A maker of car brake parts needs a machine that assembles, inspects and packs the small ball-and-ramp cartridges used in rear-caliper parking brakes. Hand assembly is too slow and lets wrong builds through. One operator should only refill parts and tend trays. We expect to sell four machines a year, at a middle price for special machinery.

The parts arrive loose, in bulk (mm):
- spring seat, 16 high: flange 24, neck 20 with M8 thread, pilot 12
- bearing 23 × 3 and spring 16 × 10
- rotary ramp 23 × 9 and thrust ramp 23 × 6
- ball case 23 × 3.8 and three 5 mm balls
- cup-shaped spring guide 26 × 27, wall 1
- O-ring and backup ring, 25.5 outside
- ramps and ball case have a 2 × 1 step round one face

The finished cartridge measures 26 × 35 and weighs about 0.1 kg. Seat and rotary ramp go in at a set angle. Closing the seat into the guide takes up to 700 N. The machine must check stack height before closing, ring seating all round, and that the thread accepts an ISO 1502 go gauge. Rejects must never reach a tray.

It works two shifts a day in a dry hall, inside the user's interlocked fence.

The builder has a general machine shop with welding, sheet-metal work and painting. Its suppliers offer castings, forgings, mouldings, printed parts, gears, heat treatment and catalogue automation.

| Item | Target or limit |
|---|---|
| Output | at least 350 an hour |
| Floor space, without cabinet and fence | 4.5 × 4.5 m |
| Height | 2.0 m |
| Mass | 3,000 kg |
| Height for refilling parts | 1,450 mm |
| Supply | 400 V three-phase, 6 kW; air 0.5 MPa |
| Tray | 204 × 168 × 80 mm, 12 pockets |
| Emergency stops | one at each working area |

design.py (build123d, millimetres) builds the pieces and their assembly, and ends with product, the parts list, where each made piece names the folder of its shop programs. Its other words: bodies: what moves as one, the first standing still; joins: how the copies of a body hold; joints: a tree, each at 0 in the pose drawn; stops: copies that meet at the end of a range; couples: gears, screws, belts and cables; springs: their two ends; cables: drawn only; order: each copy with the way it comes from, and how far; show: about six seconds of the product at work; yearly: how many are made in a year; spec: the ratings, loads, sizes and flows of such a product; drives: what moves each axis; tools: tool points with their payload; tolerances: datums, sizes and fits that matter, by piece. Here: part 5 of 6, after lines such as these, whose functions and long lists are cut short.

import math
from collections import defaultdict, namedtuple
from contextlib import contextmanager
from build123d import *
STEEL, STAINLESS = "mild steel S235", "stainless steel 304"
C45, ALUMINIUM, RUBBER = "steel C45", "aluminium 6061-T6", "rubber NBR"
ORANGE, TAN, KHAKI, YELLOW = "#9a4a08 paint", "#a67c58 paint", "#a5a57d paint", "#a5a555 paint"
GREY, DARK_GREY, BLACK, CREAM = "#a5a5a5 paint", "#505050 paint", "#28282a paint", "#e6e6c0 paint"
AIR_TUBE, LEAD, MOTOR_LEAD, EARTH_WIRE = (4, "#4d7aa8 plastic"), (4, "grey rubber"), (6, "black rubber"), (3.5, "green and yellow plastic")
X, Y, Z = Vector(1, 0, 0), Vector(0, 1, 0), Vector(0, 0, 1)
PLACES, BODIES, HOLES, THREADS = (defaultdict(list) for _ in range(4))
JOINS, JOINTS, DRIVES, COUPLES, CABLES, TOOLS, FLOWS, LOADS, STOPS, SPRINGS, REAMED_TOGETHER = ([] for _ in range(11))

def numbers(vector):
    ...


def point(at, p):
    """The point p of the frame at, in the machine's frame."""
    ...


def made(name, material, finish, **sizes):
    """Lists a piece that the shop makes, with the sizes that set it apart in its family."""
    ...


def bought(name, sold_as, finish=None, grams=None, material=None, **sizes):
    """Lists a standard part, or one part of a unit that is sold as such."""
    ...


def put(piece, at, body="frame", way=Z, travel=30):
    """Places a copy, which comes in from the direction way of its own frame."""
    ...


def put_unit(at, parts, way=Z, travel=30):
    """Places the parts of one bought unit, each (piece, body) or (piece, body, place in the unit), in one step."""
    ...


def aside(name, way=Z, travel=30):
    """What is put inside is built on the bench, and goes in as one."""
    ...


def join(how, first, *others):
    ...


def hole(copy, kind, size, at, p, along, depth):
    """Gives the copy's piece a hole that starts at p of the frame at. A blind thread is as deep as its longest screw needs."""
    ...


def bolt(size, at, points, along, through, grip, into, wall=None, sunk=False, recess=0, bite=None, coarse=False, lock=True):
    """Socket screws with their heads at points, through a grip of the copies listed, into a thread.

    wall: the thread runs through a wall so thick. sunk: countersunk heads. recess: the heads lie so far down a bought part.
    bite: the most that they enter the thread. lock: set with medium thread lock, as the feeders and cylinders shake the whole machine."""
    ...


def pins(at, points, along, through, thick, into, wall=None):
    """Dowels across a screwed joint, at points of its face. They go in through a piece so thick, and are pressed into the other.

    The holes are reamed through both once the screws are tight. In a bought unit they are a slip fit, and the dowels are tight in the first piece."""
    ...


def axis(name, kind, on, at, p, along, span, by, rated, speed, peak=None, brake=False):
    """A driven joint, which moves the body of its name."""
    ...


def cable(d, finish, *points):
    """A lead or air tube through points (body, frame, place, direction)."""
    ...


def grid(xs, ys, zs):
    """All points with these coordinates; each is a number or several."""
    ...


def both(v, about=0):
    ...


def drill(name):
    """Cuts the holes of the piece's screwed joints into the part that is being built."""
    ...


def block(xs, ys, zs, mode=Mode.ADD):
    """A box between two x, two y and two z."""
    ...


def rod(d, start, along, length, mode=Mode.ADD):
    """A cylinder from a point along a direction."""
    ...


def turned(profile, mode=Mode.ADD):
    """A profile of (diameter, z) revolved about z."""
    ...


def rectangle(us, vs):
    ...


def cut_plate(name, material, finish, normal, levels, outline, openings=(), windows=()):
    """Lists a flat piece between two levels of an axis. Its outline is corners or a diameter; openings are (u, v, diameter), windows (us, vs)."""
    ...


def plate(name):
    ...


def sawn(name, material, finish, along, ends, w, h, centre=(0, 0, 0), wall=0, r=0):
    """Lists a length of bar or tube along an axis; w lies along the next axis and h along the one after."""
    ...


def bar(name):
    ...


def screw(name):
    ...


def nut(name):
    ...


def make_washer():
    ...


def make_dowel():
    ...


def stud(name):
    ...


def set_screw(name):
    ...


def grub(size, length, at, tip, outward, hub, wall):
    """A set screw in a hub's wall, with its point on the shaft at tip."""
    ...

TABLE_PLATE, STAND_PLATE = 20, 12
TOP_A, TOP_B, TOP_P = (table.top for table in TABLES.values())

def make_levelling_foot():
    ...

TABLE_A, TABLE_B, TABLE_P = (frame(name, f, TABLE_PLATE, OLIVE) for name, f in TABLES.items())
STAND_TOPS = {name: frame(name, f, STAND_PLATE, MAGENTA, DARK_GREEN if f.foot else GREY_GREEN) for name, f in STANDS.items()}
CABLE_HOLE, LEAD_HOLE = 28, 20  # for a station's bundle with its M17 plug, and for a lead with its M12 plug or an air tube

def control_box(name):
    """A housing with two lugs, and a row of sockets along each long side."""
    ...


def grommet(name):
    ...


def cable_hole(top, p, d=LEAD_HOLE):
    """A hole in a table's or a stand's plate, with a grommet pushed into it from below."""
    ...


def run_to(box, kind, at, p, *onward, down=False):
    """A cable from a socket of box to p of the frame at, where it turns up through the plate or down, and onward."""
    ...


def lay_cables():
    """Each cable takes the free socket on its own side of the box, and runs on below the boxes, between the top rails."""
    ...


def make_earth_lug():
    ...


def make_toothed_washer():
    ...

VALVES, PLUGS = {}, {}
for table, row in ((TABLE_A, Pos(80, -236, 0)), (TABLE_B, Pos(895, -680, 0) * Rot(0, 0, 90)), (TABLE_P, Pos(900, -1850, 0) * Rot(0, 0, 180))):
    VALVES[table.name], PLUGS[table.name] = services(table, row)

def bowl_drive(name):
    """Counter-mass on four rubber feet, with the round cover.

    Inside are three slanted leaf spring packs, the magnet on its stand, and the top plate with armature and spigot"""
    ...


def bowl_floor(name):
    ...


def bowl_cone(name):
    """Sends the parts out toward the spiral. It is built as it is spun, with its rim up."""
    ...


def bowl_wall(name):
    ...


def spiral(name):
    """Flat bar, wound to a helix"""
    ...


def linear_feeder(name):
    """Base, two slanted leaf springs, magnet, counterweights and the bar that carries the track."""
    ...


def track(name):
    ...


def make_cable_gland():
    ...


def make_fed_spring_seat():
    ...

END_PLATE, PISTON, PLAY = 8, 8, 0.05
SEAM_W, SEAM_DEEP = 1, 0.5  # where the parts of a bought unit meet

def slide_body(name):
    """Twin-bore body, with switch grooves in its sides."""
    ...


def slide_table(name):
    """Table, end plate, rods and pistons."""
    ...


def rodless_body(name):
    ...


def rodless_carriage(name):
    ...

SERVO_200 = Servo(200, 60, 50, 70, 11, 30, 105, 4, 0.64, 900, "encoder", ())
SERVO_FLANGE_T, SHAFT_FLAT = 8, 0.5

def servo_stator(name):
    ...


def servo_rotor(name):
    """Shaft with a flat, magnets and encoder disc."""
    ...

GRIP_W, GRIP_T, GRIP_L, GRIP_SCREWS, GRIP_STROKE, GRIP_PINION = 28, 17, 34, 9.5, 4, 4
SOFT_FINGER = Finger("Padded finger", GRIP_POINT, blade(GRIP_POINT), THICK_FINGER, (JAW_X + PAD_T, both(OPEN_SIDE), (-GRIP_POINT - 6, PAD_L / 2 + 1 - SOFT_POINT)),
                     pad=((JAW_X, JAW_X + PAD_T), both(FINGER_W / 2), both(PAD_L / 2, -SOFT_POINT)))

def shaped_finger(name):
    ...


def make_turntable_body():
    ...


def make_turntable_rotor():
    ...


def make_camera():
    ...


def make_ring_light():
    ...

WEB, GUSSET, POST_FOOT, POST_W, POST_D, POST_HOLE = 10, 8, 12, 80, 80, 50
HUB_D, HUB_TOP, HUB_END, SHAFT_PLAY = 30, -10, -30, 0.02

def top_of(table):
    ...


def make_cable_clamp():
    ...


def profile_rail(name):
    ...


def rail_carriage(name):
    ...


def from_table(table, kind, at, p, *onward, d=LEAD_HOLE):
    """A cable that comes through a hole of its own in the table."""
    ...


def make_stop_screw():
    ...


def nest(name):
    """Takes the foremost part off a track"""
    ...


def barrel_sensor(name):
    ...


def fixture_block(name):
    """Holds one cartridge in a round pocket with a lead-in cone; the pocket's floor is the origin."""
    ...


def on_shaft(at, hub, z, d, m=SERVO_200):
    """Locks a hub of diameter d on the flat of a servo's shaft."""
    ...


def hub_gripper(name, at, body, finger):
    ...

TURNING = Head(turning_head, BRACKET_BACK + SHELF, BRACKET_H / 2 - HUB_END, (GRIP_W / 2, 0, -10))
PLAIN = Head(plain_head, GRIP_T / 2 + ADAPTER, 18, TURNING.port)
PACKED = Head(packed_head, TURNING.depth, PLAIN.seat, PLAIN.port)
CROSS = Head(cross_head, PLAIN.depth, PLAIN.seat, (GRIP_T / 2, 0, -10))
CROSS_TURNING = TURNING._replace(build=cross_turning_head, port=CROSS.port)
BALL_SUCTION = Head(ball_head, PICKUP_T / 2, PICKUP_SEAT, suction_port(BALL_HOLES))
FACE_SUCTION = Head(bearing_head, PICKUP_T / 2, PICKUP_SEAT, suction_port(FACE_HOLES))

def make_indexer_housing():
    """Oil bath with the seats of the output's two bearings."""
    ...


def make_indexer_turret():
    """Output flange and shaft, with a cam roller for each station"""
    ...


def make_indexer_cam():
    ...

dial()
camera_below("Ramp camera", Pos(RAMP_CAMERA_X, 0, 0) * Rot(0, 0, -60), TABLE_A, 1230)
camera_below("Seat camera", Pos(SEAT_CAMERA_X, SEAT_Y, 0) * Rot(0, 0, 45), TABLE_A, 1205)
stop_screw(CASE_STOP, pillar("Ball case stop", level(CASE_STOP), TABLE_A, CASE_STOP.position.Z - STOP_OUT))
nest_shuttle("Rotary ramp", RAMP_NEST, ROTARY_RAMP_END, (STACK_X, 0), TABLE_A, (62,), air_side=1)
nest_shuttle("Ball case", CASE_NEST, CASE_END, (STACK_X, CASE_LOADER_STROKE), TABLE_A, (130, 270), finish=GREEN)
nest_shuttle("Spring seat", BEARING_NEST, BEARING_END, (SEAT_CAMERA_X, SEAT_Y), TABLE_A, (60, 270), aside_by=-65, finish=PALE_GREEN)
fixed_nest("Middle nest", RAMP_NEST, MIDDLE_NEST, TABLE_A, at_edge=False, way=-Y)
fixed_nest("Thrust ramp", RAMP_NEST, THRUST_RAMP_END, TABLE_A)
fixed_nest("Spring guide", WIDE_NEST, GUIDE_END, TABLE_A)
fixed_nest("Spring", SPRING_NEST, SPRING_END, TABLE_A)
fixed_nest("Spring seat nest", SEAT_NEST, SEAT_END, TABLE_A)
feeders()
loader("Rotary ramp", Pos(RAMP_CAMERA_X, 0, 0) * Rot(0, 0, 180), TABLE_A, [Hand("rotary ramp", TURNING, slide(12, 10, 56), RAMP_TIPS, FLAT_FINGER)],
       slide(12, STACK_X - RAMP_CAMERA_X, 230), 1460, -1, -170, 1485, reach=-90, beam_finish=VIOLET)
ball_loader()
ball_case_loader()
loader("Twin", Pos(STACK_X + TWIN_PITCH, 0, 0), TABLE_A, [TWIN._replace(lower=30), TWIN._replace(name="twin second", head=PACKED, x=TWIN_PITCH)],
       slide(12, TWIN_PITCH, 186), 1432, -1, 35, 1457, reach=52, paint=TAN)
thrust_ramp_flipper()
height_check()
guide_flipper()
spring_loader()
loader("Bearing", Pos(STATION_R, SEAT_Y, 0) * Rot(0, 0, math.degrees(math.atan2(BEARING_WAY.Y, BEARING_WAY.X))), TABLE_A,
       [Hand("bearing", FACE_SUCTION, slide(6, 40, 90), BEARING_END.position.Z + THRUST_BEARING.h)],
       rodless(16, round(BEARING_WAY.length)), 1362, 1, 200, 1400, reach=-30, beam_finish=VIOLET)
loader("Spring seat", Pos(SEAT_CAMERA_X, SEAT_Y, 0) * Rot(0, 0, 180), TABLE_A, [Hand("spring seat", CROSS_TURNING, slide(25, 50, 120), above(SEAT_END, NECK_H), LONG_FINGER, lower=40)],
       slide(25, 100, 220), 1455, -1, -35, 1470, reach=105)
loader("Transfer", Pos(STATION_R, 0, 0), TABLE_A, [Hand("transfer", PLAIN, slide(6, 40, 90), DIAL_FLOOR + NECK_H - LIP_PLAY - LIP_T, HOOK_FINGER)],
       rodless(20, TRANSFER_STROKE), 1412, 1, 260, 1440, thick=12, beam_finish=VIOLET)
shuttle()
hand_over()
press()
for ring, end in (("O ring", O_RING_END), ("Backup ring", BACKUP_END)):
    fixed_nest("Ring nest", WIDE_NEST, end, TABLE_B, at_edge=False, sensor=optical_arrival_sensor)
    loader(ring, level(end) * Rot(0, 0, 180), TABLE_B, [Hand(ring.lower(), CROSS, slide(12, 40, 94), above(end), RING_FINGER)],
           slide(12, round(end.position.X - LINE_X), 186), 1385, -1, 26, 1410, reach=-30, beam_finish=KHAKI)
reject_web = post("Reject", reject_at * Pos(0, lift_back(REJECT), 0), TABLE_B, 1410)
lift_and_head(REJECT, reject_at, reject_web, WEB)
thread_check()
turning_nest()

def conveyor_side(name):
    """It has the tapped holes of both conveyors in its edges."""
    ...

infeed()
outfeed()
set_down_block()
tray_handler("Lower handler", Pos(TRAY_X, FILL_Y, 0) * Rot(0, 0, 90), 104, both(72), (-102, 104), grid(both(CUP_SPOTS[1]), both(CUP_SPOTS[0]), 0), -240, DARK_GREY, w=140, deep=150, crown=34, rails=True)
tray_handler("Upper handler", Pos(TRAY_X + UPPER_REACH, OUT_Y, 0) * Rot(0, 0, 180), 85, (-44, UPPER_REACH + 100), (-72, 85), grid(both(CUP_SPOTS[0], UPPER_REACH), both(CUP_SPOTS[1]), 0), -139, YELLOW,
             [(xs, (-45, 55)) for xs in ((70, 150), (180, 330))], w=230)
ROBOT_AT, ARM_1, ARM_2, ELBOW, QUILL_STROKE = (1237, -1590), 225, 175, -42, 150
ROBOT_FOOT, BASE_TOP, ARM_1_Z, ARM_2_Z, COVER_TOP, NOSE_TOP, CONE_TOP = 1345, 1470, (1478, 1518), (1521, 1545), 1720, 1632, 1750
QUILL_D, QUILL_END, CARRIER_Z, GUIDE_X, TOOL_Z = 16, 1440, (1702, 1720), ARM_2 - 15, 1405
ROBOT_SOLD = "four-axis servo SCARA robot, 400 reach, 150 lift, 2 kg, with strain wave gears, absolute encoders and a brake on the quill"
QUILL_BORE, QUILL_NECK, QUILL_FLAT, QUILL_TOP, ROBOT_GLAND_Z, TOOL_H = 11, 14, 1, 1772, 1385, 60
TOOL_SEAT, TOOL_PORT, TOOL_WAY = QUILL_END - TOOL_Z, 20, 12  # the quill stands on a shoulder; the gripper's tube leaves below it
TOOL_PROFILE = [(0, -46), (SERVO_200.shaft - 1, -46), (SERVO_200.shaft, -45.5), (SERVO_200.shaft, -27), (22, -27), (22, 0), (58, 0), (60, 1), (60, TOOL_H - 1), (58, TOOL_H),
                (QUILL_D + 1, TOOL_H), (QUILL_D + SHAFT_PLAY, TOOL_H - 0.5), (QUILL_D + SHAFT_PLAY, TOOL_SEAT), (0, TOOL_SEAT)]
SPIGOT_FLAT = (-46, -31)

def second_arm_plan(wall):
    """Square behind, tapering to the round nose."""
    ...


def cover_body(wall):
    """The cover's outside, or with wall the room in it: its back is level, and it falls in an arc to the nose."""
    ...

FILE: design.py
def make_robot_cover():
    with BuildPart() as part:
        add(cover_body(0))
        add(cover_body(2.5), mode=Mode.SUBTRACT)
        extrude(Pos(0, 0, ARM_2_Z[1] + 6) * (second_arm_plan(-1) - second_arm_plan(2 * SEAM_DEEP)), amount=SEAM_W, mode=Mode.SUBTRACT)  # the skirt's seam
        for side in (-1, 1):
            block(both(SEAM_W / 2, 0), both(2 * SEAM_DEEP, 56 * side), (ARM_2_Z[1] + 6, COVER_TOP - 10), Mode.SUBTRACT)  # the back cover's seam
            for x, y in ((62, 54.3), (140, 46.5)):  # screw heads
                rod(7, (x, side * (y - 1.5), ARM_2_Z[1] + 12), Y * side, 3.5)
        for d, z, high in ((48, -4, 4), (24, 0, 8), (36, 8, 12)):  # rim, neck and cap round the quill's upper end
            rod(d, (ARM_2, 0, CONE_TOP + z), Z, high)
        rod(QUILL_D + 2, (ARM_2, 0, CONE_TOP - 5), Z, 30, Mode.SUBTRACT)
        for x, y in ((18, -18), (18, 18), (44, 0)):  # user air and signal sockets
            rod(14, (x, y, COVER_TOP - 1), Z, 11)
        block((-40, -37), both(22), (1560, 1705))  # connector panel, with its socket, the brake's button and four screws
        block((-43, -40), both(7), (1642, 1682))
        rod(12, (-40, 0, 1628), -X, 3)
        for spot in grid(-40, both(17), (1567, 1698)):
            rod(5, spot, -X, 1.5)
    return part.part


def make_robot_quill_carrier():
    with BuildPart() as part:
        rod(22, (0, 0, CARRIER_Z[0]), Z, CARRIER_Z[1] - CARRIER_Z[0])
        rod(9, (GUIDE_X - ARM_2, 0, CARRIER_Z[0]), Z, CARRIER_Z[1] - CARRIER_Z[0])
        rod(QUILL_NECK + 2 * PLAY, (0, 0, CARRIER_Z[0]), Z, 30, Mode.SUBTRACT)
        rod(5 + 2 * PLAY, (GUIDE_X - ARM_2, 0, CARRIER_Z[0]), Z, 30, Mode.SUBTRACT)
    return part.part


def make_robot_quill():
    """Hollow ball spline shaft with its stop collar, and a flat for the tool."""
    a, b = CARRIER_Z[0] - 0.1, CARRIER_Z[1] + 0.1
    with BuildPart() as part:
        turned([(QUILL_BORE, QUILL_END), (QUILL_D, QUILL_END), (QUILL_D, 1490), (32, 1490), (32, 1502), (QUILL_D, 1502), (QUILL_D, a), (QUILL_NECK, a), (QUILL_NECK, b), (QUILL_D, b),
                (QUILL_D, QUILL_TOP), (QUILL_BORE, QUILL_TOP)])
        block((QUILL_D / 2 - QUILL_FLAT, QUILL_D), both(QUILL_D), (QUILL_END + 7, QUILL_END + 19), Mode.SUBTRACT)
    return part.part


def make_tool_adapter():
    with BuildPart() as part:
        turned(TOOL_PROFILE)
        block(both(SERVO_200.shaft), (-SERVO_200.shaft, SHAFT_FLAT - SERVO_200.shaft / 2), SPIGOT_FLAT, Mode.SUBTRACT)
        drill("Tool adapter")
    return part.part


def robot():
    at = Pos(*ROBOT_AT, 0) * Rot(0, 0, 180)
    on, high = at * Pos(24, 0, TOP_P + POST_FOOT), ROBOT_FOOT - TOP_P - POST_FOOT - TABLE_PLATE
    with aside("pedestal", travel=300):
        foot = put(cut_plate("Pedestal foot", STEEL, GREY, "z", (-POST_FOOT, 0), rectangle(both(96), both(70))), on)
        column = put(sawn("Pedestal column", STEEL, GREY, "z", (0, high), 120, 80, wall=6, r=8), on)
        deck = put(cut_plate("Pedestal top", STEEL, GREY, "z", (high, high + TABLE_PLATE), rectangle(both(96), both(70)), [(0, 0, 30)]), on)
        rib = cut_plate("Pedestal gusset", STEEL, GREY, "y", both(GUSSET / 2), [(60, high), (96, high), (96, high - 20), (60, high - 60)])
        ribs = [put(rib, on * Rot(0, 0, turn), way=X) for turn in (0, 180)]
        join("weld", column, foot, deck, *ribs)
        join("weld", deck, *ribs)
    bolt(8, on, grid(both(80), both(22), -POST_FOOT - TABLE_PLATE), Z, TABLE_P, TABLE_PLATE, foot, wall=POST_FOOT, bite=15)
    elbow = Pos(ARM_1, 0, 0) * Rot(0, 0, ELBOW)
    wrist = elbow * Pos(ARM_2, 0, 0)
    base, first, second, _, carrier, quill = put_unit(at, [
        (bought("Robot base", ROBOT_SOLD, DARK_GREY, 5600, "aluminium"), "frame"),
        (bought("Robot first arm", ROBOT_SOLD, GREY, 2000, "aluminium"), "robot shoulder"),
        (bought("Robot second arm", ROBOT_SOLD, BLACK, 3900, "aluminium"), "robot elbow", elbow),
        (bought("Robot cover", ROBOT_SOLD, BLACK, 400, "ABS"), "robot elbow", elbow),
        (bought("Robot quill carrier", ROBOT_SOLD, "aluminium", 40, "aluminium"), "robot lift", wrist),
        (bought("Robot quill", ROBOT_SOLD, "steel", 420, "steel"), "robot wrist", wrist)], travel=200)
    bolt(8, at, grid(both(78, 24), both(59), ROBOT_FOOT + 12), -Z, base, 12, deck, wall=TABLE_PLATE)
    pins(at, [(24 + 55 * s, 59 * s, ROBOT_FOOT) for s in (-1, 1)], -Z, base, 12, deck, TABLE_PLATE)
    tool, hand = at * wrist * Pos(0, 0, TOOL_Z), at * wrist * Pos(0, 0, TOOL_Z - 27 - HUB_TOP)
    with aside("robot tool", -Z, 26):
        holder = put(made("Tool adapter", ALUMINIUM, "#b4e6e6 paint"), tool, quill.body)
        with aside("robot hand", -Z, 22):
            hub = hub_gripper("robot", hand, quill.body, SOFT_FINGER)
        on_shaft(hand, hub, (HUB_TOP + HUB_END) / 2, HUB_D)
    for v, r in ((X, QUILL_D / 2 - QUILL_FLAT), (Y, QUILL_D / 2)):
        grub(6, 16, tool, v * r + Z * 48, v, holder, 30 - r)
    axis("robot shoulder", "hinge", "frame", at, (0, 0, ARM_1_Z[0]), Z, (-132, 132), (base, first), 25, 400, peak=60)
    axis("robot elbow", "hinge", first.body, at * elbow, (0, 0, ARM_2_Z[0]), Z, (-141 - ELBOW, 141 - ELBOW), (first, second), 12, 600, peak=30)
    axis("robot lift", "slide", second.body, at * wrist, (0, 0, CARRIER_Z[0]), -Z, (0, QUILL_STROKE), (second, carrier), 100, 1000, peak=250, brake=True)
    axis("robot wrist", "hinge", carrier.body, at * wrist, (0, 0, CARRIER_Z[0]), Z, (-360, 360), (carrier, quill), 1.5, 1800, peak=4)
    # The payload is the robot's rating. Its gripper's rubber pads hold 10 N or more by friction, for a cartridge of 0.1 kg.
    TOOLS.append({"on": hub.name, "at": numbers(point(hand, (0, 0, HUB_END))), "payload_kg": 2})
    from_table(TABLE_P, (12, "grey rubber"), at, (-205, 0, 0), ("frame", at, (-205, 0, 1290), Z), ("frame", at, (-110, 0, ROBOT_GLAND_Z), X), d=CABLE_HOLE)
    hole(holder, "blind", TOOL_WAY, tool, (0, 0, TOOL_H), -Z, TOOL_H - TOOL_PORT + 4)
    hole(holder, "plain", 8, tool, (0, -30, TOOL_PORT), Y, 30)
    cable(*AIR_TUBE, (second.body, at * elbow, (44, 0, COVER_TOP + 10), Z), (second.body, at * elbow, (100, 0, COVER_TOP + 75), X), (quill.body, at * wrist, (0, 0, QUILL_TOP), -Z),
          (quill.body, tool, (0, 2, TOOL_SEAT), -Z), (quill.body, tool, (0, -12, TOOL_PORT), -Y), (quill.body, tool, (0, -32, TOOL_PORT), -Y), (quill.body, tool, (20, -42, -8), -Z),
          (quill.body, hand, (34, 0, HUB_END + 8), -Z), (quill.body, hand, (GRIP_W / 2, 0, HUB_END - 10), -X))


robot()

# ================================================================ scrap boxes and the stop buttons
SCRAP, SCRAP_H, SCRAP_T = 100, 104, 2
# The transfer drops what fails the height check into the fourth box, and the robot what fails on table B into the fifth
# Parts that fail at a camera travel on in their stack, as scrap for the fourth. One that won't stack or lift stops its station, and goes into
# one of the first three by hand
for k, (table, x, y) in enumerate(((TABLE_A, -620, -300), (TABLE_A, 490, 530), (TABLE_A, -440, -500), (TABLE_A, 500, 0), (TABLE_P, 1380, -1730))):
    spot = Pos(x, y, top_of(table) + SCRAP_T)
    with aside(f"scrap box {k + 1}", Y if y > 0 else -Y, 40):
        bottom = put(cut_plate("Scrap box floor", STEEL, KHAKI, "z", (-SCRAP_T, 0), rectangle(both(SCRAP / 2), both(SCRAP / 2))), spot)
        join("weld", bottom, put(sawn("Scrap box wall", STEEL, KHAKI, "z", (0, SCRAP_H), SCRAP, SCRAP, wall=SCRAP_T, r=4), spot))
    join("rests", bottom, table)


def make_stop_button_box():
    with BuildPart() as part:
        with BuildSketch():
            RectangleRounded(68, 68, 6)
        extrude(amount=52)
        rod(29, (0, 0, 52), Z, 11)
        drill("Stop button box")
    return part.part


def make_stop_button_head():
    with BuildPart() as part:
        turned([(0, 63), (20, 63), (20, 72), (40, 74), (40, 84), (28, 90), (0, 91)])
    return part.part


def stop_button(at, table):
    sold = "emergency stop button station in a die-cast box, 40 mm head, twist release, 2 NC"
    box, _ = put_unit(at, [(bought("Stop button box", sold, "yellow paint", 320, "aluminium"), "frame"), (bought("Stop button head", sold, "red plastic", 14, "PA6"), "frame")])
    bolt(5, at, grid(both(22), 0, -TABLE_PLATE), Z, table, TABLE_PLATE, box)
    cable_hole(table, at.position)
    run_to(PLUGS[table.name], LEAD, at, (0, 0, 0), ("frame", at, (0, 0, 0), Z))


stop_button(Pos(-450, 520, TOP_A), TABLE_A)
for y in (170, -1150):
    stop_button(Pos(1185, y, TOP_B), TABLE_B)
stop_button(Pos(1620, -1620, TOP_P), TABLE_P)
lay_cables()


# ================================================================ the pieces that are one of a family
def make_leg_1000():
    return bar("Leg 1000")


def make_rail_1410():
    return bar("Rail 1410")


def make_rail_1110():
    return bar("Rail 1110")


def make_plate_tab():
    return plate("Plate tab")


def make_floor_lug():
    return plate("Floor lug")


def make_table_a_plate():
    return plate("Table A plate")


def make_countersunk_screw_m6x30_thread_lock():
    return screw("Countersunk screw M6x30 thread lock")


def make_leg_1068():
    return bar("Leg 1068")


def make_rail_410():
    return bar("Rail 410")


def make_rail_1710():
    return bar("Rail 1710")


def make_foot_pad():
    return plate("Foot pad")


def make_nut_m12():
    return nut("Nut M12")


def make_table_b_plate():
    return plate("Table B plate")


def make_leg_1090():
    return bar("Leg 1090")


def make_rail_770():
    return bar("Rail 770")


def make_packing_table_plate():
    return plate("Packing table plate")


def make_leg_744():
    return bar("Leg 744")


def make_rail_585():
    return bar("Rail 585")


def make_rotary_ramp_stand_plate():
    return plate("Rotary ramp stand plate")


def make_countersunk_screw_m6x20_thread_lock():
    return screw("Countersunk screw M6x20 thread lock")


def make_leg_695():
    return bar("Leg 695")


def make_thrust_ramp_stand_plate():
    return plate("Thrust ramp stand plate")


def make_leg_723():
    return bar("Leg 723")


def make_spring_guide_stand_plate():
    return plate("Spring guide stand plate")


def make_leg_708():
    return bar("Leg 708")


def make_spring_stand_plate():
    return plate("Spring stand plate")


def make_leg_906():
    return bar("Leg 906")


def make_rail_240():
    return bar("Rail 240")


def make_bearing_stand_plate():
    return plate("Bearing stand plate")


def make_leg_717():
    return bar("Leg 717")


def make_rail_790():
    return bar("Rail 790")


def make_spring_seat_stand_plate():
    return plate("Spring seat stand plate")


def make_leg_855():
    return bar("Leg 855")


def make_rail_310():
    return bar("Rail 310")


def make_ball_case_stand_plate():
    return plate("Ball case stand plate")


def make_leg_1007():
    return bar("Leg 1007")


def make_rail_130():
    return bar("Rail 130")


def make_ball_stand_plate():
    return plate("Ball stand plate")


def make_dark_leg_797():
    return bar("Dark leg 797")


def make_dark_rail_405():
    return bar("Dark rail 405")


def make_dark_rail_240():
    return bar("Dark rail 240")


def make_dark_plate_tab():
    return plate("Dark plate tab")


def make_dark_foot_pad():
    return plate("Dark foot pad")


def make_backup_ring_stand_plate():
    return plate("Backup ring stand plate")


def make_dark_leg_777():
    return bar("Dark leg 777")


def make_dark_rail_432():
    return bar("Dark rail 432")


def make_o_ring_stand_plate():
    return plate("O ring stand plate")


def make_valve_terminal():
    return control_box("Valve terminal")


def make_cap_screw_m5x12_thread_lock():
    return screw("Cap screw M5x12 thread lock")


def make_connector_box():
    return control_box("Connector box")


def make_cap_screw_m5x12():
    return screw("Cap screw M5x12")


def make_cap_screw_m8x35_thread_lock():
    return screw("Cap screw M8x35 thread lock")


def make_dial():
    return plate("Dial")


def make_countersunk_screw_m8x30_thread_lock():
    return screw("Countersunk screw M8x30 thread lock")


def make_fixture():
    return fixture_block("Fixture")


def make_countersunk_screw_m5x30_thread_lock():
    return screw("Countersunk screw M5x30 thread lock")


def make_grommet_20():
    return grommet("Grommet 20")


def make_pillar_foot():
    return plate("Pillar foot")


def make_ramp_camera_pillar():
    return bar("Ramp camera pillar")


def make_cap_screw_m8x25_thread_lock():
    return screw("Cap screw M8x25 thread lock")


def make_countersunk_screw_m3x45_thread_lock():
    return screw("Countersunk screw M3x45 thread lock")


def make_light_plate_56():
    return plate("Light plate 56")


def make_countersunk_screw_m3x16_thread_lock():
    return screw("Countersunk screw M3x16 thread lock")


def make_countersunk_screw_m4x16_thread_lock():
    return screw("Countersunk screw M4x16 thread lock")


def make_seat_camera_pillar():
    return bar("Seat camera pillar")


def make_ball_case_stop_pillar():
    return bar("Ball case stop pillar")


def make_nut_m8():
    return nut("Nut M8")


def make_rotary_ramp_pillar():
    return bar("Rotary ramp pillar")


def make_rotary_ramp_bed():
    return plate("Rotary ramp bed")


def make_rodless_16x125x225_body():
    return rodless_body("Rodless 16x125x225 body")


def make_rodless_16_carriage():
    return rodless_carriage("Rodless 16 carriage")


def make_cap_screw_m4x30_thread_lock():
    return screw("Cap screw M4x30 thread lock")


def make_rotary_ramp_saddle():
    return plate("Rotary ramp saddle")


def make_countersunk_screw_m4x25_thread_lock():
    return screw("Countersunk screw M4x25 thread lock")

def make_ramp_nest():
    return nest("Ramp nest")


def make_ball_case_pillar():
    return bar("Ball case pillar")


def make_ball_case_bed():
    return plate("Ball case bed")


def make_rodless_16x300x400_body():
    return rodless_body("Rodless 16x300x400 body")


def make_ball_case_saddle():
    return plate("Ball case saddle")


def make_ball_case_nest():
    return nest("Ball case nest")


def make_cap_screw_m3x25_thread_lock():
    return screw("Cap screw M3x25 thread lock")


def make_spring_seat_pillar():
    return bar("Spring seat pillar")


def make_spring_seat_bed():
    return plate("Spring seat bed")


def make_rodless_16x332x432_body():
    return rodless_body("Rodless 16x332x432 body")


def make_spring_seat_saddle():
    return plate("Spring seat saddle")


def make_bearing_nest():
    return nest("Bearing nest")


def make_middle_nest_pillar():
    return bar("Middle nest pillar")


def make_arrival_sensor():
    return barrel_sensor("Arrival sensor")


def make_thin_nut_m12x1():
    return nut("Thin nut M12x1")


def make_thrust_ramp_pillar():
    return bar("Thrust ramp pillar")


def make_spring_guide_pillar():
    return bar("Spring guide pillar")


def make_nest():
    return nest("Nest")


def make_spring_pillar():
    return bar("Spring pillar")


def make_spring_nest():
    return nest("Spring nest")


def make_spring_seat_nest_pillar():
    return bar("Spring seat nest pillar")


def make_spring_seat_nest():
    return nest("Spring seat nest")


def make_riser_150x250():
    return bar("Riser 150x250")


def make_riser_plate():
    return plate("Riser plate")


def make_jacking_stud():
    return stud("Jacking stud")


def make_adjusting_plate():
    return plate("Adjusting plate")


def make_linear_feeder():
    return linear_feeder("Linear feeder")


def make_cap_screw_m6x20_thread_lock():
    return screw("Cap screw M6x20 thread lock")


def make_long_track():
    return track("Long track")


def make_countersunk_screw_m5x40_thread_lock():
    return screw("Countersunk screw M5x40 thread lock")


def make_large_drive_clockwise():
    return bowl_drive("Large drive clockwise")


def make_bowl_floor_600():
    return bowl_floor("Bowl floor 600")


def make_large_bowl_wall():
    return bowl_wall("Large bowl wall")


def make_large_bowl_spiral_clockwise():
    return spiral("Large bowl spiral clockwise")


def make_large_outlet_side():
    return plate("Large outlet side")


def make_ramp_outlet_floor():
    return plate("Ramp outlet floor")


def make_blue_selector_wall():
    return plate("Blue selector wall")


def make_rim_selector_strip():
    return plate("Rim selector strip")


def make_wiper():
    return plate("Wiper")


def make_countersunk_screw_m6x16_thread_lock():
    return screw("Countersunk screw M6x16 thread lock")


def make_large_bowl_cone():
    return bowl_cone("Large bowl cone")


def make_feeder_junction_box():
    return control_box("Feeder junction box")


def make_large_drive_anticlockwise():
    return bowl_drive("Large drive anticlockwise")


def make_large_bowl_spiral_anticlockwise():
    return spiral("Large bowl spiral anticlockwise")


def make_spring_guide_track():
    return track("Spring guide track")


def make_spring_guide_outlet_floor():
    return plate("Spring guide outlet floor")


def make_spring_track():
    return track("Spring track")


def make_spring_outlet_floor():
    return plate("Spring outlet floor")


def make_grey_riser_150x250():
    return bar("Grey riser 150x250")


def make_short_track():
    return track("Short track")


def make_spring_seat_outlet_floor():
    return plate("Spring seat outlet floor")


def make_seat_selector_strip():
    return plate("Seat selector strip")


def make_riser_160x80():
    return bar("Riser 160x80")


def make_bearing_track():
    return track("Bearing track")


def make_countersunk_screw_m5x20_thread_lock():
    return screw("Countersunk screw M5x20 thread lock")


def make_small_drive_anticlockwise():
    return bowl_drive("Small drive anticlockwise")


def make_bowl_floor_260():
    return bowl_floor("Bowl floor 260")


def make_bearing_bowl_wall():
    return bowl_wall("Bearing bowl wall")


def make_bearing_bowl_spiral_anticlockwise():
    return spiral("Bearing bowl spiral anticlockwise")


def make_bearing_outlet_side():
    return plate("Bearing outlet side")


def make_bearing_outlet_floor():
    return plate("Bearing outlet floor")


def make_small_bowl_cone():
    return bowl_cone("Small bowl cone")


def make_riser_140x140():
    return bar("Riser 140x140")


def make_ball_case_track():
    return track("Ball case track")


def make_medium_drive_anticlockwise():
    return bowl_drive("Medium drive anticlockwise")


def make_bowl_floor_300():
    return bowl_floor("Bowl floor 300")


def make_ball_case_bowl_wall():
    return bowl_wall("Ball case bowl wall")


def make_ball_case_bowl_spiral_anticlockwise():
    return spiral("Ball case bowl spiral anticlockwise")


def make_ball_case_outlet_side():
    return plate("Ball case outlet side")


def make_ball_case_outlet_floor():
    return plate("Ball case outlet floor")


def make_riser_160x120():
    return bar("Riser 160x120")


def make_ring_track():
    return track("Ring track")


def make_ring_drive_clockwise():
    return bowl_drive("Ring drive clockwise")


def make_o_ring_bowl_wall():
    return bowl_wall("O ring bowl wall")


def make_o_ring_bowl_spiral_clockwise():
    return spiral("O ring bowl spiral clockwise")


def make_ring_outlet_side():
    return plate("Ring outlet side")


def make_ring_outlet_floor():
    return plate("Ring outlet floor")


def make_green_selector_wall():
    return plate("Green selector wall")


def make_ring_drive_anticlockwise():
    return bowl_drive("Ring drive anticlockwise")


def make_backup_ring_bowl_wall():
    return bowl_wall("Backup ring bowl wall")


def make_backup_ring_bowl_spiral_anticlockwise():
    return spiral("Backup ring bowl spiral anticlockwise")


def make_ball_drive_clockwise():
    return bowl_drive("Ball drive clockwise")


def make_bowl_floor_200():
    return bowl_floor("Bowl floor 200")


def make_ball_bowl_wall():
    return bowl_wall("Ball bowl wall")


def make_ball_bowl_spiral_clockwise():
    return spiral("Ball bowl spiral clockwise")


def make_ball_bowl_lip():
    return spiral("Ball bowl lip")


def make_ball_outlet_side():
    return plate("Ball outlet side")


def make_ball_outlet_floor():
    return plate("Ball outlet floor")


def make_ball_comb():
    return plate("Ball comb")


def make_post_foot_80x80():
    return plate("Post foot 80x80")


def make_rotary_ramp_post_web():
    return plate("Rotary ramp post web")


def make_post_gusset_423x80():
    return plate("Post gusset 423x80")


def make_cap_screw_m4x16_thread_lock():
    return screw("Cap screw M4x16 thread lock")


def make_grommet_28():
    return grommet("Grommet 28")


def make_rotary_ramp_beam():
    return plate("Rotary ramp beam")


def make_slide_12x150x230_body():
    return slide_body("Slide 12x150x230 body")


def make_slide_12x230_table():
    return slide_table("Slide 12x230 table")


def make_cap_screw_m5x20_thread_lock():
    return screw("Cap screw M5x20 thread lock")


def make_rotary_ramp_adapter():
    return plate("Rotary ramp adapter")


def make_slide_12x10x56_body():
    return slide_body("Slide 12x10x56 body")


def make_slide_12x56_table():
    return slide_table("Slide 12x56 table")


def make_motor_shelf():
    return plate("Motor shelf")


def make_motor_bracket_back():
    return plate("Motor bracket back")


def make_motor_bracket_gusset():
    return plate("Motor bracket gusset")


def make_servo_200_w_stator():
    return servo_stator("Servo 200 W stator")


def make_servo_200_w_rotor():
    return servo_rotor("Servo 200 W rotor")


def make_cap_screw_m3x10_thread_lock():
    return screw("Cap screw M3x10 thread lock")


def make_countersunk_screw_m3x25_thread_lock():
    return screw("Countersunk screw M3x25 thread lock")


def make_set_screw_m4x5_thread_lock():
    return set_screw("Set screw M4x5 thread lock")


def make_ball_post_web():
    return plate("Ball post web")


def make_post_gusset_188x80():
    return plate("Post gusset 188x80")


def make_ball_beam():
    return plate("Ball beam")


def make_slide_12x100x186_body():
    return slide_body("Slide 12x100x186 body")


def make_slide_12x186_table():
    return slide_table("Slide 12x186 table")


def make_ball_adapter():
    return plate("Ball adapter")


def make_pickup_block():
    return bar("Pickup block")


def make_cap_screw_m3x30_thread_lock():
    return screw("Cap screw M3x30 thread lock")


def make_ball_funnel_plate():
    return plate("Ball funnel plate")


def make_ball_case_post_web():
    return plate("Ball case post web")


def make_post_gusset_387x80():
    return plate("Post gusset 387x80")


def make_ball_case_packer():
    return bar("Ball case packer")


def make_ball_case_beam():
    return plate("Ball case beam")


def make_rodless_16x200x300_body():
    return rodless_body("Rodless 16x200x300 body")


def make_ball_case_adapter():
    return plate("Ball case adapter")


def make_ball_case_wing():
    return plate("Ball case wing")


def make_tan_post_foot_80x80():
    return plate("Tan post foot 80x80")


def make_twin_post_web():
    return plate("Twin post web")


def make_tan_post_gusset_425x80():
    return plate("Tan post gusset 425x80")


def make_twin_beam():
    return plate("Twin beam")


def make_slide_12x115x186_body():
    return slide_body("Slide 12x115x186 body")


def make_twin_adapter():
    return plate("Twin adapter")


def make_slide_12x30x94_body():
    return slide_body("Slide 12x30x94 body")


def make_slide_12x94_table():
    return slide_table("Slide 12x94 table")


def make_gripper_block():
    return bar("Gripper block")


def make_countersunk_screw_m3x40_thread_lock():
    return screw("Countersunk screw M3x40 thread lock")


def make_flipper_stool():
    return bar("Flipper stool")


def make_slide_25x50x120_body():
    return slide_body("Slide 25x50x120 body")


def make_slide_25x120_table():
    return slide_table("Slide 25x120 table")


def make_cap_screw_m6x35_thread_lock():
    return screw("Cap screw M6x35 thread lock")


def make_flipper_saddle():
    return plate("Flipper saddle")


def make_cap_screw_m4x50_thread_lock():
    return screw("Cap screw M4x50 thread lock")


def make_thrust_ramp_arm():
    return plate("Thrust ramp arm")


def make_cranked_finger():
    return shaped_finger("Cranked finger")


def make_finger_pad_5x8():
    return plate("Finger pad 5x8")


def make_height_check_post_web():
    return plate("Height check post web")


def make_tan_post_gusset_335x45():
    return plate("Tan post gusset 335x45")


def make_height_check_board():
    return plate("Height check board")


def make_light_plate_28():
    return plate("Light plate 28")


def make_probe_holder():
    return plate("Probe holder")


def make_spring_guide_post_web():
    return plate("Spring guide post web")


def make_post_gusset_343x80():
    return plate("Post gusset 343x80")


def make_slide_12x40x94_body():
    return slide_body("Slide 12x40x94 body")


def make_flipper_back_plate():
    return plate("Flipper back plate")


def make_spring_guide_arm():
    return plate("Spring guide arm")


def make_spring_post_web():
    return plate("Spring post web")


def make_spring_beam():
    return bar("Spring beam")


def make_countersunk_screw_m6x50_thread_lock():
    return screw("Countersunk screw M6x50 thread lock")


def make_rodless_16x250x350_body():
    return rodless_body("Rodless 16x250x350 body")


def make_spring_adapter():
    return plate("Spring adapter")


def make_slide_12x50x104_body():
    return slide_body("Slide 12x50x104 body")


def make_slide_12x104_table():
    return slide_table("Slide 12x104 table")


def make_long_finger():
    return shaped_finger("Long finger")


def make_finger_pad_8x16():
    return plate("Finger pad 8x16")


def make_spring_stop_arm():
    return plate("Spring stop arm")


def make_cap_screw_m5x30_thread_lock():
    return screw("Cap screw M5x30 thread lock")


def make_bearing_post_web():
    return plate("Bearing post web")


def make_bearing_beam():
    return plate("Bearing beam")


def make_bearing_adapter():
    return plate("Bearing adapter")


def make_slide_6x40x90_body():
    return slide_body("Slide 6x40x90 body")


def make_slide_6x90_table():
    return slide_table("Slide 6x90 table")


def make_bearing_pickup_block():
    return bar("Bearing pickup block")


def make_spring_seat_post_web():
    return plate("Spring seat post web")


def make_spring_seat_beam():
    return plate("Spring seat beam")


def make_slide_25x100x220_body():
    return slide_body("Slide 25x100x220 body")


def make_slide_25x220_table():
    return slide_table("Slide 25x220 table")


def make_spring_seat_adapter():
    return plate("Spring seat adapter")


def make_transfer_post_web():
    return plate("Transfer post web")


def make_transfer_beam():
    return plate("Transfer beam")


def make_rodless_20x600x730_body():
    return rodless_body("Rodless 20x600x730 body")


def make_rodless_20_carriage():
    return rodless_carriage("Rodless 20 carriage")


def make_cap_screw_m5x40_thread_lock():
    return screw("Cap screw M5x40 thread lock")


def make_transfer_adapter():
    return plate("Transfer adapter")


def make_gripper_plate():
    return plate("Gripper plate")


def make_hook_finger():
    return shaped_finger("Hook finger")


def make_rail_plate():
    return plate("Rail plate")


def make_rail_carriage():
    return rail_carriage("Rail carriage")


def make_rail():
    return profile_rail("Rail")


def make_shuttle_bar():
    return plate("Shuttle bar")


def make_countersunk_screw_m8x20_thread_lock():
    return screw("Countersunk screw M8x20 thread lock")


def make_line_fixture():
    return fixture_block("Line fixture")


def make_cylinder_plate():
    return plate("Cylinder plate")


def make_thin_nut_m10x1_25():
    return nut("Thin nut M10x1.25")


def make_shuttle_lug():
    return bar("Shuttle lug")


def make_hand_over_pillar():
    return bar("Hand over pillar")


def make_hand_over_flipper_pillar():
    return bar("Hand over flipper pillar")


def make_flipper_seat():
    return plate("Flipper seat")


def make_hand_over_arm():
    return plate("Hand over arm")


def make_tee_finger():
    return shaped_finger("Tee finger")


def make_tan_post_foot_100x120():
    return plate("Tan post foot 100x120")


def make_press_post_web():
    return plate("Press post web")


def make_tan_post_gusset_391x120():
    return plate("Tan post gusset 391x120")


def make_press_shelf():
    return plate("Press shelf")


def make_press_gusset():
    return plate("Press gusset")


def make_thin_nut_m16x1_5():
    return nut("Thin nut M16x1.5")


def make_ring_nest_pillar():
    return bar("Ring nest pillar")


def make_ring_loader_post_web():
    return plate("Ring loader post web")


def make_post_gusset_233x80():
    return plate("Post gusset 233x80")


def make_ring_loader_beam():
    return plate("Ring loader beam")


def make_ring_loader_adapter():
    return plate("Ring loader adapter")


def make_cross_gripper_block():
    return bar("Cross gripper block")


def make_ring_finger():
    return shaped_finger("Ring finger")


def make_reject_post_web():
    return plate("Reject post web")


def make_slide_16x30x76_body():
    return slide_body("Slide 16x30x76 body")


def make_slide_16x76_table():
    return slide_table("Slide 16x76 table")


def make_post_foot_100x80():
    return plate("Post foot 100x80")


def make_thread_check_post_web():
    return plate("Thread check post web")


def make_slide_6x30x68_body():
    return slide_body("Slide 6x30x68 body")


def make_slide_6x68_table():
    return slide_table("Slide 6x68 table")


def make_thread_clamp_block():
    return bar("Thread clamp block")


def make_padded_finger():
    return shaped_finger("Padded finger")


def make_countersunk_screw_m5x16_thread_lock():
    return screw("Countersunk screw M5x16 thread lock")


def make_servo_100_w_stator():
    return servo_stator("Servo 100 W stator")


def make_servo_100_w_rotor():
    return servo_rotor("Servo 100 W rotor")


def make_gauge_sensor_tab():
    return plate("Gauge sensor tab")


def make_spot_sensor():
    return barrel_sensor("Spot sensor")


def make_motor_plate():
    return plate("Motor plate")


def make_gear_guard_wall():
    return bar("Gear guard wall")


def make_gear_guard_boss():
    return bar("Gear guard boss")


def make_gear_guard_lid():
    return plate("Gear guard lid")


def make_ring_sensor_tab():
    return plate("Ring sensor tab")


def make_conveyor_front_side():
    return conveyor_side("Conveyor front side")


def make_conveyor_bed():
    return plate("Conveyor bed")


def make_conveyor_back_side():
    return conveyor_side("Conveyor back side")


def make_infeed_guide():
    return bar("Infeed guide")


def make_cap_screw_m4x70_thread_lock():
    return screw("Cap screw M4x70 thread lock")


def make_tray_stop():
    return plate("Tray stop")


def make_outfeed_guide():
    return bar("Outfeed guide")


def make_set_down_block():
    return bar("Set down block")


def make_set_down_fence():
    return plate("Set down fence")


def make_post_rail():
    return profile_rail("Post rail")


def make_post_rail_carriage():
    return rail_carriage("Post rail carriage")


def make_post_foot_140x150():
    return plate("Post foot 140x150")


def make_lower_handler_post_web():
    return plate("Lower handler post web")


def make_post_gusset_237x150():
    return plate("Post gusset 237x150")


def make_post_lock():
    return plate("Post lock")


def make_lower_handler_beam():
    return plate("Lower handler beam")


def make_rodless_20x300x430_dark_body():
    return rodless_body("Rodless 20x300x430 dark body")


def make_handler_adapter():
    return plate("Handler adapter")


def make_handler_bracket_back():
    return plate("Handler bracket back")


def make_handler_bracket_gusset():
    return plate("Handler bracket gusset")


def make_lower_handler_vacuum_plate():
    return plate("Lower handler vacuum plate")


def make_post_foot_230x80():
    return plate("Post foot 230x80")


def make_upper_handler_post_web():
    return plate("Upper handler post web")


def make_post_gusset_261x80():
    return plate("Post gusset 261x80")


def make_upper_handler_beam():
    return plate("Upper handler beam")


def make_rodless_20x300x430_yellow_body():
    return rodless_body("Rodless 20x300x430 yellow body")


def make_upper_handler_vacuum_plate():
    return plate("Upper handler vacuum plate")


def make_pedestal_foot():
    return plate("Pedestal foot")


def make_pedestal_column():
    return bar("Pedestal column")


def make_pedestal_top():
    return plate("Pedestal top")


def make_pedestal_gusset():
    return plate("Pedestal gusset")


def make_set_screw_m6x16_thread_lock():
    return set_screw("Set screw M6x16 thread lock")


def make_scrap_box_floor():
    return plate("Scrap box floor")


def make_scrap_box_wall():
    return bar("Scrap box wall")


def copies(name, piece):
    return [place * piece for place in PLACES[name]]


if __name__ == "__main__":
    assembly = Compound(children=[
        *copies("Leg 1000", make_leg_1000()),  # Leg 1000
        *copies("Rail 1410", make_rail_1410()),  # Rail 1410
        *copies("Rail 1110", make_rail_1110()),  # Rail 1110
        *copies("Plate tab", make_plate_tab()),  # Plate tab
        *copies("Floor lug", make_floor_lug()),  # Floor lug
        *copies("Table A plate", make_table_a_plate()),  # Table A plate
        *copies("Countersunk screw M6x30 thread lock", make_countersunk_screw_m6x30_thread_lock()),  # Countersunk screw M6x30 thread lock
        *copies("Leg 1068", make_leg_1068()),  # Leg 1068
        *copies("Rail 410", make_rail_410()),  # Rail 410
        *copies("Rail 1710", make_rail_1710()),  # Rail 1710
        *copies("Foot pad", make_foot_pad()),  # Foot pad
        *copies("Levelling foot", make_levelling_foot()),  # Levelling foot
        *copies("Nut M12", make_nut_m12()),  # Nut M12
        *copies("Table B plate", make_table_b_plate()),  # Table B plate
        *copies("Leg 1090", make_leg_1090()),  # Leg 1090
        *copies("Rail 770", make_rail_770()),  # Rail 770
        *copies("Packing table plate", make_packing_table_plate()),  # Packing table plate
        *copies("Leg 744", make_leg_744()),  # Leg 744
        *copies("Rail 585", make_rail_585()),  # Rail 585
        *copies("Rotary ramp stand plate", make_rotary_ramp_stand_plate()),  # Rotary ramp stand plate
        *copies("Countersunk screw M6x20 thread lock", make_countersunk_screw_m6x20_thread_lock()),  # Countersunk screw M6x20 thread lock
        *copies("Leg 695", make_leg_695()),  # Leg 695
        *copies("Thrust ramp stand plate", make_thrust_ramp_stand_plate()),  # Thrust ramp stand plate
        *copies("Leg 723", make_leg_723()),  # Leg 723
        *copies("Spring guide stand plate", make_spring_guide_stand_plate()),  # Spring guide stand plate
        *copies("Leg 708", make_leg_708()),  # Leg 708
        *copies("Spring stand plate", make_spring_stand_plate()),  # Spring stand plate
        *copies("Leg 906", make_leg_906()),  # Leg 906
        *copies("Rail 240", make_rail_240()),  # Rail 240
        *copies("Bearing stand plate", make_bearing_stand_plate()),  # Bearing stand plate
        *copies("Leg 717", make_leg_717()),  # Leg 717
        *copies("Rail 790", make_rail_790()),  # Rail 790
        *copies("Spring seat stand plate", make_spring_seat_stand_plate()),  # Spring seat stand plate
        *copies("Leg 855", make_leg_855()),  # Leg 855
        *copies("Rail 310", make_rail_310()),  # Rail 310
        *copies("Ball case stand plate", make_ball_case_stand_plate()),  # Ball case stand plate
        *copies("Leg 1007", make_leg_1007()),  # Leg 1007
        *copies("Rail 130", make_rail_130()),  # Rail 130
        *copies("Ball stand plate", make_ball_stand_plate()),  # Ball stand plate
        *copies("Dark leg 797", make_dark_leg_797()),  # Dark leg 797
        *copies("Dark rail 405", make_dark_rail_405()),  # Dark rail 405
        *copies("Dark rail 240", make_dark_rail_240()),  # Dark rail 240
        *copies("Dark plate tab", make_dark_plate_tab()),  # Dark plate tab
        *copies("Dark foot pad", make_dark_foot_pad()),  # Dark foot pad
        *copies("Backup ring stand plate", make_backup_ring_stand_plate()),  # Backup ring stand plate
        *copies("Dark leg 777", make_dark_leg_777()),  # Dark leg 777
        *copies("Dark rail 432", make_dark_rail_432()),  # Dark rail 432
        *copies("O ring stand plate", make_o_ring_stand_plate()),  # O ring stand plate
        *copies("Valve terminal", make_valve_terminal()),  # Valve terminal
        *copies("Cap screw M5x12 thread lock", make_cap_screw_m5x12_thread_lock()),  # Cap screw M5x12 thread lock
        *copies("Connector box", make_connector_box()),  # Connector box
        *copies("Toothed washer", make_toothed_washer()),  # Toothed washer
        *copies("Earth lug", make_earth_lug()),  # Earth lug
        *copies("Cap screw M5x12", make_cap_screw_m5x12()),  # Cap screw M5x12
        *copies("Indexer housing", make_indexer_housing()),  # Indexer housing
        *copies("Indexer turret", make_indexer_turret()),  # Indexer turret
        *copies("Indexer cam", make_indexer_cam()),  # Indexer cam
        *copies("Cap screw M8x35 thread lock", make_cap_screw_m8x35_thread_lock()),  # Cap screw M8x35 thread lock
        *copies("Dowel", make_dowel()),  # Dowel
        *copies("Dial", make_dial()),  # Dial
        *copies("Countersunk screw M8x30 thread lock", make_countersunk_screw_m8x30_thread_lock()),  # Countersunk screw M8x30 thread lock
        *copies("Fixture", make_fixture()),  # Fixture
        *copies("Countersunk screw M5x30 thread lock", make_countersunk_screw_m5x30_thread_lock()),  # Countersunk screw M5x30 thread lock
        *copies("Grommet 20", make_grommet_20()),  # Grommet 20
        *copies("Pillar foot", make_pillar_foot()),  # Pillar foot
        *copies("Ramp camera pillar", make_ramp_camera_pillar()),  # Ramp camera pillar
        *copies("Washer", make_washer()),  # Washer
        *copies("Cap screw M8x25 thread lock", make_cap_screw_m8x25_thread_lock()),  # Cap screw M8x25 thread lock
        *copies("Camera", make_camera()),  # Camera
        *copies("Countersunk screw M3x45 thread lock", make_countersunk_screw_m3x45_thread_lock()),  # Countersunk screw M3x45 thread lock
        *copies("Light plate 56", make_light_plate_56()),  # Light plate 56
        *copies("Ring light", make_ring_light()),  # Ring light
        *copies("Countersunk screw M3x16 thread lock", make_countersunk_screw_m3x16_thread_lock()),  # Countersunk screw M3x16 thread lock
        *copies("Countersunk screw M4x16 thread lock", make_countersunk_screw_m4x16_thread_lock()),  # Countersunk screw M4x16 thread lock
        *copies("Seat camera pillar", make_seat_camera_pillar()),  # Seat camera pillar
        *copies("Ball case stop pillar", make_ball_case_stop_pillar()),  # Ball case stop pillar
        *copies("Stop screw", make_stop_screw()),  # Stop screw
        *copies("Nut M8", make_nut_m8()),  # Nut M8
        *copies("Rotary ramp pillar", make_rotary_ramp_pillar()),  # Rotary ramp pillar
        *copies("Rotary ramp bed", make_rotary_ramp_bed()),  # Rotary ramp bed
        *copies("Rodless 16x125x225 body", make_rodless_16x125x225_body()),  # Rodless 16x125x225 body
        *copies("Rodless 16 carriage", make_rodless_16_carriage()),  # Rodless 16 carriage
        *copies("Cap screw M4x30 thread lock", make_cap_screw_m4x30_thread_lock()),  # Cap screw M4x30 thread lock
        *copies("Rotary ramp saddle", make_rotary_ramp_saddle()),  # Rotary ramp saddle
        *copies("Countersunk screw M4x25 thread lock", make_countersunk_screw_m4x25_thread_lock()),  # Countersunk screw M4x25 thread lock
        *copies("Ramp nest", make_ramp_nest()),  # Ramp nest
        *copies("Ball case pillar", make_ball_case_pillar()),  # Ball case pillar
        *copies("Ball case bed", make_ball_case_bed()),  # Ball case bed
        *copies("Rodless 16x300x400 body", make_rodless_16x300x400_body()),  # Rodless 16x300x400 body
        *copies("Ball case saddle", make_ball_case_saddle()),  # Ball case saddle
        *copies("Ball case nest", make_ball_case_nest()),  # Ball case nest
        *copies("Turntable body", make_turntable_body()),  # Turntable body
        *copies("Turntable rotor", make_turntable_rotor()),  # Turntable rotor
        *copies("Cap screw M3x25 thread lock", make_cap_screw_m3x25_thread_lock()),  # Cap screw M3x25 thread lock
        *copies("Spring seat pillar", make_spring_seat_pillar()),  # Spring seat pillar
        *copies("Spring seat bed", make_spring_seat_bed()),  # Spring seat bed
        *copies("Rodless 16x332x432 body", make_rodless_16x332x432_body()),  # Rodless 16x332x432 body
        *copies("Spring seat saddle", make_spring_seat_saddle()),  # Spring seat saddle
        *copies("Bearing nest", make_bearing_nest()),  # Bearing nest
        *copies("Middle nest pillar", make_middle_nest_pillar()),  # Middle nest pillar
        *copies("Arrival sensor", make_arrival_sensor()),  # Arrival sensor
        *copies("Thin nut M12x1", make_thin_nut_m12x1()),  # Thin nut M12x1
        *copies("Thrust ramp pillar", make_thrust_ramp_pillar()),  # Thrust ramp pillar
        *copies("Spring guide pillar", make_spring_guide_pillar()),  # Spring guide pillar
        *copies("Nest", make_nest()),  # Nest
        *copies("Spring pillar", make_spring_pillar()),  # Spring pillar
        *copies("Spring nest", make_spring_nest()),  # Spring nest
        *copies("Spring seat nest pillar", make_spring_seat_nest_pillar()),  # Spring seat nest pillar
        *copies("Spring seat nest", make_spring_seat_nest()),  # Spring seat nest
        *copies("Riser 150x250", make_riser_150x250()),  # Riser 150x250
        *copies("Riser plate", make_riser_plate()),  # Riser plate
        *copies("Cable gland", make_cable_gland()),  # Cable gland
        *copies("Jacking stud", make_jacking_stud()),  # Jacking stud
        *copies("Adjusting plate", make_adjusting_plate()),  # Adjusting plate
        *copies("Linear feeder", make_linear_feeder()),  # Linear feeder
        *copies("Cap screw M6x20 thread lock", make_cap_screw_m6x20_thread_lock()),  # Cap screw M6x20 thread lock
        *copies("Long track", make_long_track()),  # Long track
        *copies("Countersunk screw M5x40 thread lock", make_countersunk_screw_m5x40_thread_lock()),  # Countersunk screw M5x40 thread lock
        *copies("Large drive clockwise", make_large_drive_clockwise()),  # Large drive clockwise
        *copies("Bowl floor 600", make_bowl_floor_600()),  # Bowl floor 600
        *copies("Large bowl wall", make_large_bowl_wall()),  # Large bowl wall
        *copies("Large bowl spiral clockwise", make_large_bowl_spiral_clockwise()),  # Large bowl spiral clockwise
        *copies("Large outlet side", make_large_outlet_side()),  # Large outlet side
        *copies("Ramp outlet floor", make_ramp_outlet_floor()),  # Ramp outlet floor
        *copies("Blue selector wall", make_blue_selector_wall()),  # Blue selector wall
        *copies("Rim selector strip", make_rim_selector_strip()),  # Rim selector strip
        *copies("Wiper", make_wiper()),  # Wiper
        *copies("Countersunk screw M6x16 thread lock", make_countersunk_screw_m6x16_thread_lock()),  # Countersunk screw M6x16 thread lock
        *copies("Large bowl cone", make_large_bowl_cone()),  # Large bowl cone
        *copies("Feeder junction box", make_feeder_junction_box()),  # Feeder junction box
        *copies("Large drive anticlockwise", make_large_drive_anticlockwise()),  # Large drive anticlockwise
        *copies("Large bowl spiral anticlockwise", make_large_bowl_spiral_anticlockwise()),  # Large bowl spiral anticlockwise
        *copies("Spring guide track", make_spring_guide_track()),  # Spring guide track
        *copies("Spring guide outlet floor", make_spring_guide_outlet_floor()),  # Spring guide outlet floor
        *copies("Spring track", make_spring_track()),  # Spring track
        *copies("Spring outlet floor", make_spring_outlet_floor()),  # Spring outlet floor
        *copies("Grey riser 150x250", make_grey_riser_150x250()),  # Grey riser 150x250
        *copies("Short track", make_short_track()),  # Short track
        *copies("Spring seat outlet floor", make_spring_seat_outlet_floor()),  # Spring seat outlet floor
        *copies("Seat selector strip", make_seat_selector_strip()),  # Seat selector strip
        *copies("Fed spring seat", make_fed_spring_seat()),  # Fed spring seat
        *copies("Riser 160x80", make_riser_160x80()),  # Riser 160x80
        *copies("Bearing track", make_bearing_track()),  # Bearing track
        *copies("Countersunk screw M5x20 thread lock", make_countersunk_screw_m5x20_thread_lock()),  # Countersunk screw M5x20 thread lock
        *copies("Small drive anticlockwise", make_small_drive_anticlockwise()),  # Small drive anticlockwise
        *copies("Bowl floor 260", make_bowl_floor_260()),  # Bowl floor 260
        *copies("Bearing bowl wall", make_bearing_bowl_wall()),  # Bearing bowl wall
        *copies("Bearing bowl spiral anticlockwise", make_bearing_bowl_spiral_anticlockwise()),  # Bearing bowl spiral anticlockwise
        *copies("Bearing outlet side", make_bearing_outlet_side()),  # Bearing outlet side
        *copies("Bearing outlet floor", make_bearing_outlet_floor()),  # Bearing outlet floor
        *copies("Small bowl cone", make_small_bowl_cone()),  # Small bowl cone
        *copies("Riser 140x140", make_riser_140x140()),  # Riser 140x140
        *copies("Ball case track", make_ball_case_track()),  # Ball case track
        *copies("Medium drive anticlockwise", make_medium_drive_anticlockwise()),  # Medium drive anticlockwise
        *copies("Bowl floor 300", make_bowl_floor_300()),  # Bowl floor 300
        *copies("Ball case bowl wall", make_ball_case_bowl_wall()),  # Ball case bowl wall
        *copies("Ball case bowl spiral anticlockwise", make_ball_case_bowl_spiral_anticlockwise()),  # Ball case bowl spiral anticlockwise
        *copies("Ball case outlet side", make_ball_case_outlet_side()),  # Ball case outlet side
        *copies("Ball case outlet floor", make_ball_case_outlet_floor()),  # Ball case outlet floor
        *copies("Riser 160x120", make_riser_160x120()),  # Riser 160x120
        *copies("Ring track", make_ring_track()),  # Ring track
        *copies("Ring drive clockwise", make_ring_drive_clockwise()),  # Ring drive clockwise
        *copies("O ring bowl wall", make_o_ring_bowl_wall()),  # O ring bowl wall
        *copies("O ring bowl spiral clockwise", make_o_ring_bowl_spiral_clockwise()),  # O ring bowl spiral clockwise
        *copies("Ring outlet side", make_ring_outlet_side()),  # Ring outlet side
        *copies("Ring outlet floor", make_ring_outlet_floor()),  # Ring outlet floor
        *copies("Green selector wall", make_green_selector_wall()),  # Green selector wall
        *copies("Ring drive anticlockwise", make_ring_drive_anticlockwise()),  # Ring drive anticlockwise
        *copies("Backup ring bowl wall", make_backup_ring_bowl_wall()),  # Backup ring bowl wall
        *copies("Backup ring bowl spiral anticlockwise", make_backup_ring_bowl_spiral_anticlockwise()),  # Backup ring bowl spiral anticlockwise
        *copies("Ball drive clockwise", make_ball_drive_clockwise()),  # Ball drive clockwise
        *copies("Bowl floor 200", make_bowl_floor_200()),  # Bowl floor 200
        *copies("Ball bowl wall", make_ball_bowl_wall()),  # Ball bowl wall
        *copies("Ball bowl spiral clockwise", make_ball_bowl_spiral_clockwise()),  # Ball bowl spiral clockwise
        *copies("Ball bowl lip", make_ball_bowl_lip()),  # Ball bowl lip
        *copies("Ball outlet side", make_ball_outlet_side()),  # Ball outlet side
        *copies("Ball outlet floor", make_ball_outlet_floor()),  # Ball outlet floor
        *copies("Ball comb", make_ball_comb()),  # Ball comb
        *copies("Post foot 80x80", make_post_foot_80x80()),  # Post foot 80x80
        *copies("Rotary ramp post web", make_rotary_ramp_post_web()),  # Rotary ramp post web
        *copies("Post gusset 423x80", make_post_gusset_423x80()),  # Post gusset 423x80
        *copies("Cable clamp", make_cable_clamp()),  # Cable clamp
        *copies("Cap screw M4x16 thread lock", make_cap_screw_m4x16_thread_lock()),  # Cap screw M4x16 thread lock
        *copies("Grommet 28", make_grommet_28()),  # Grommet 28
        *copies("Rotary ramp beam", make_rotary_ramp_beam()),  # Rotary ramp beam
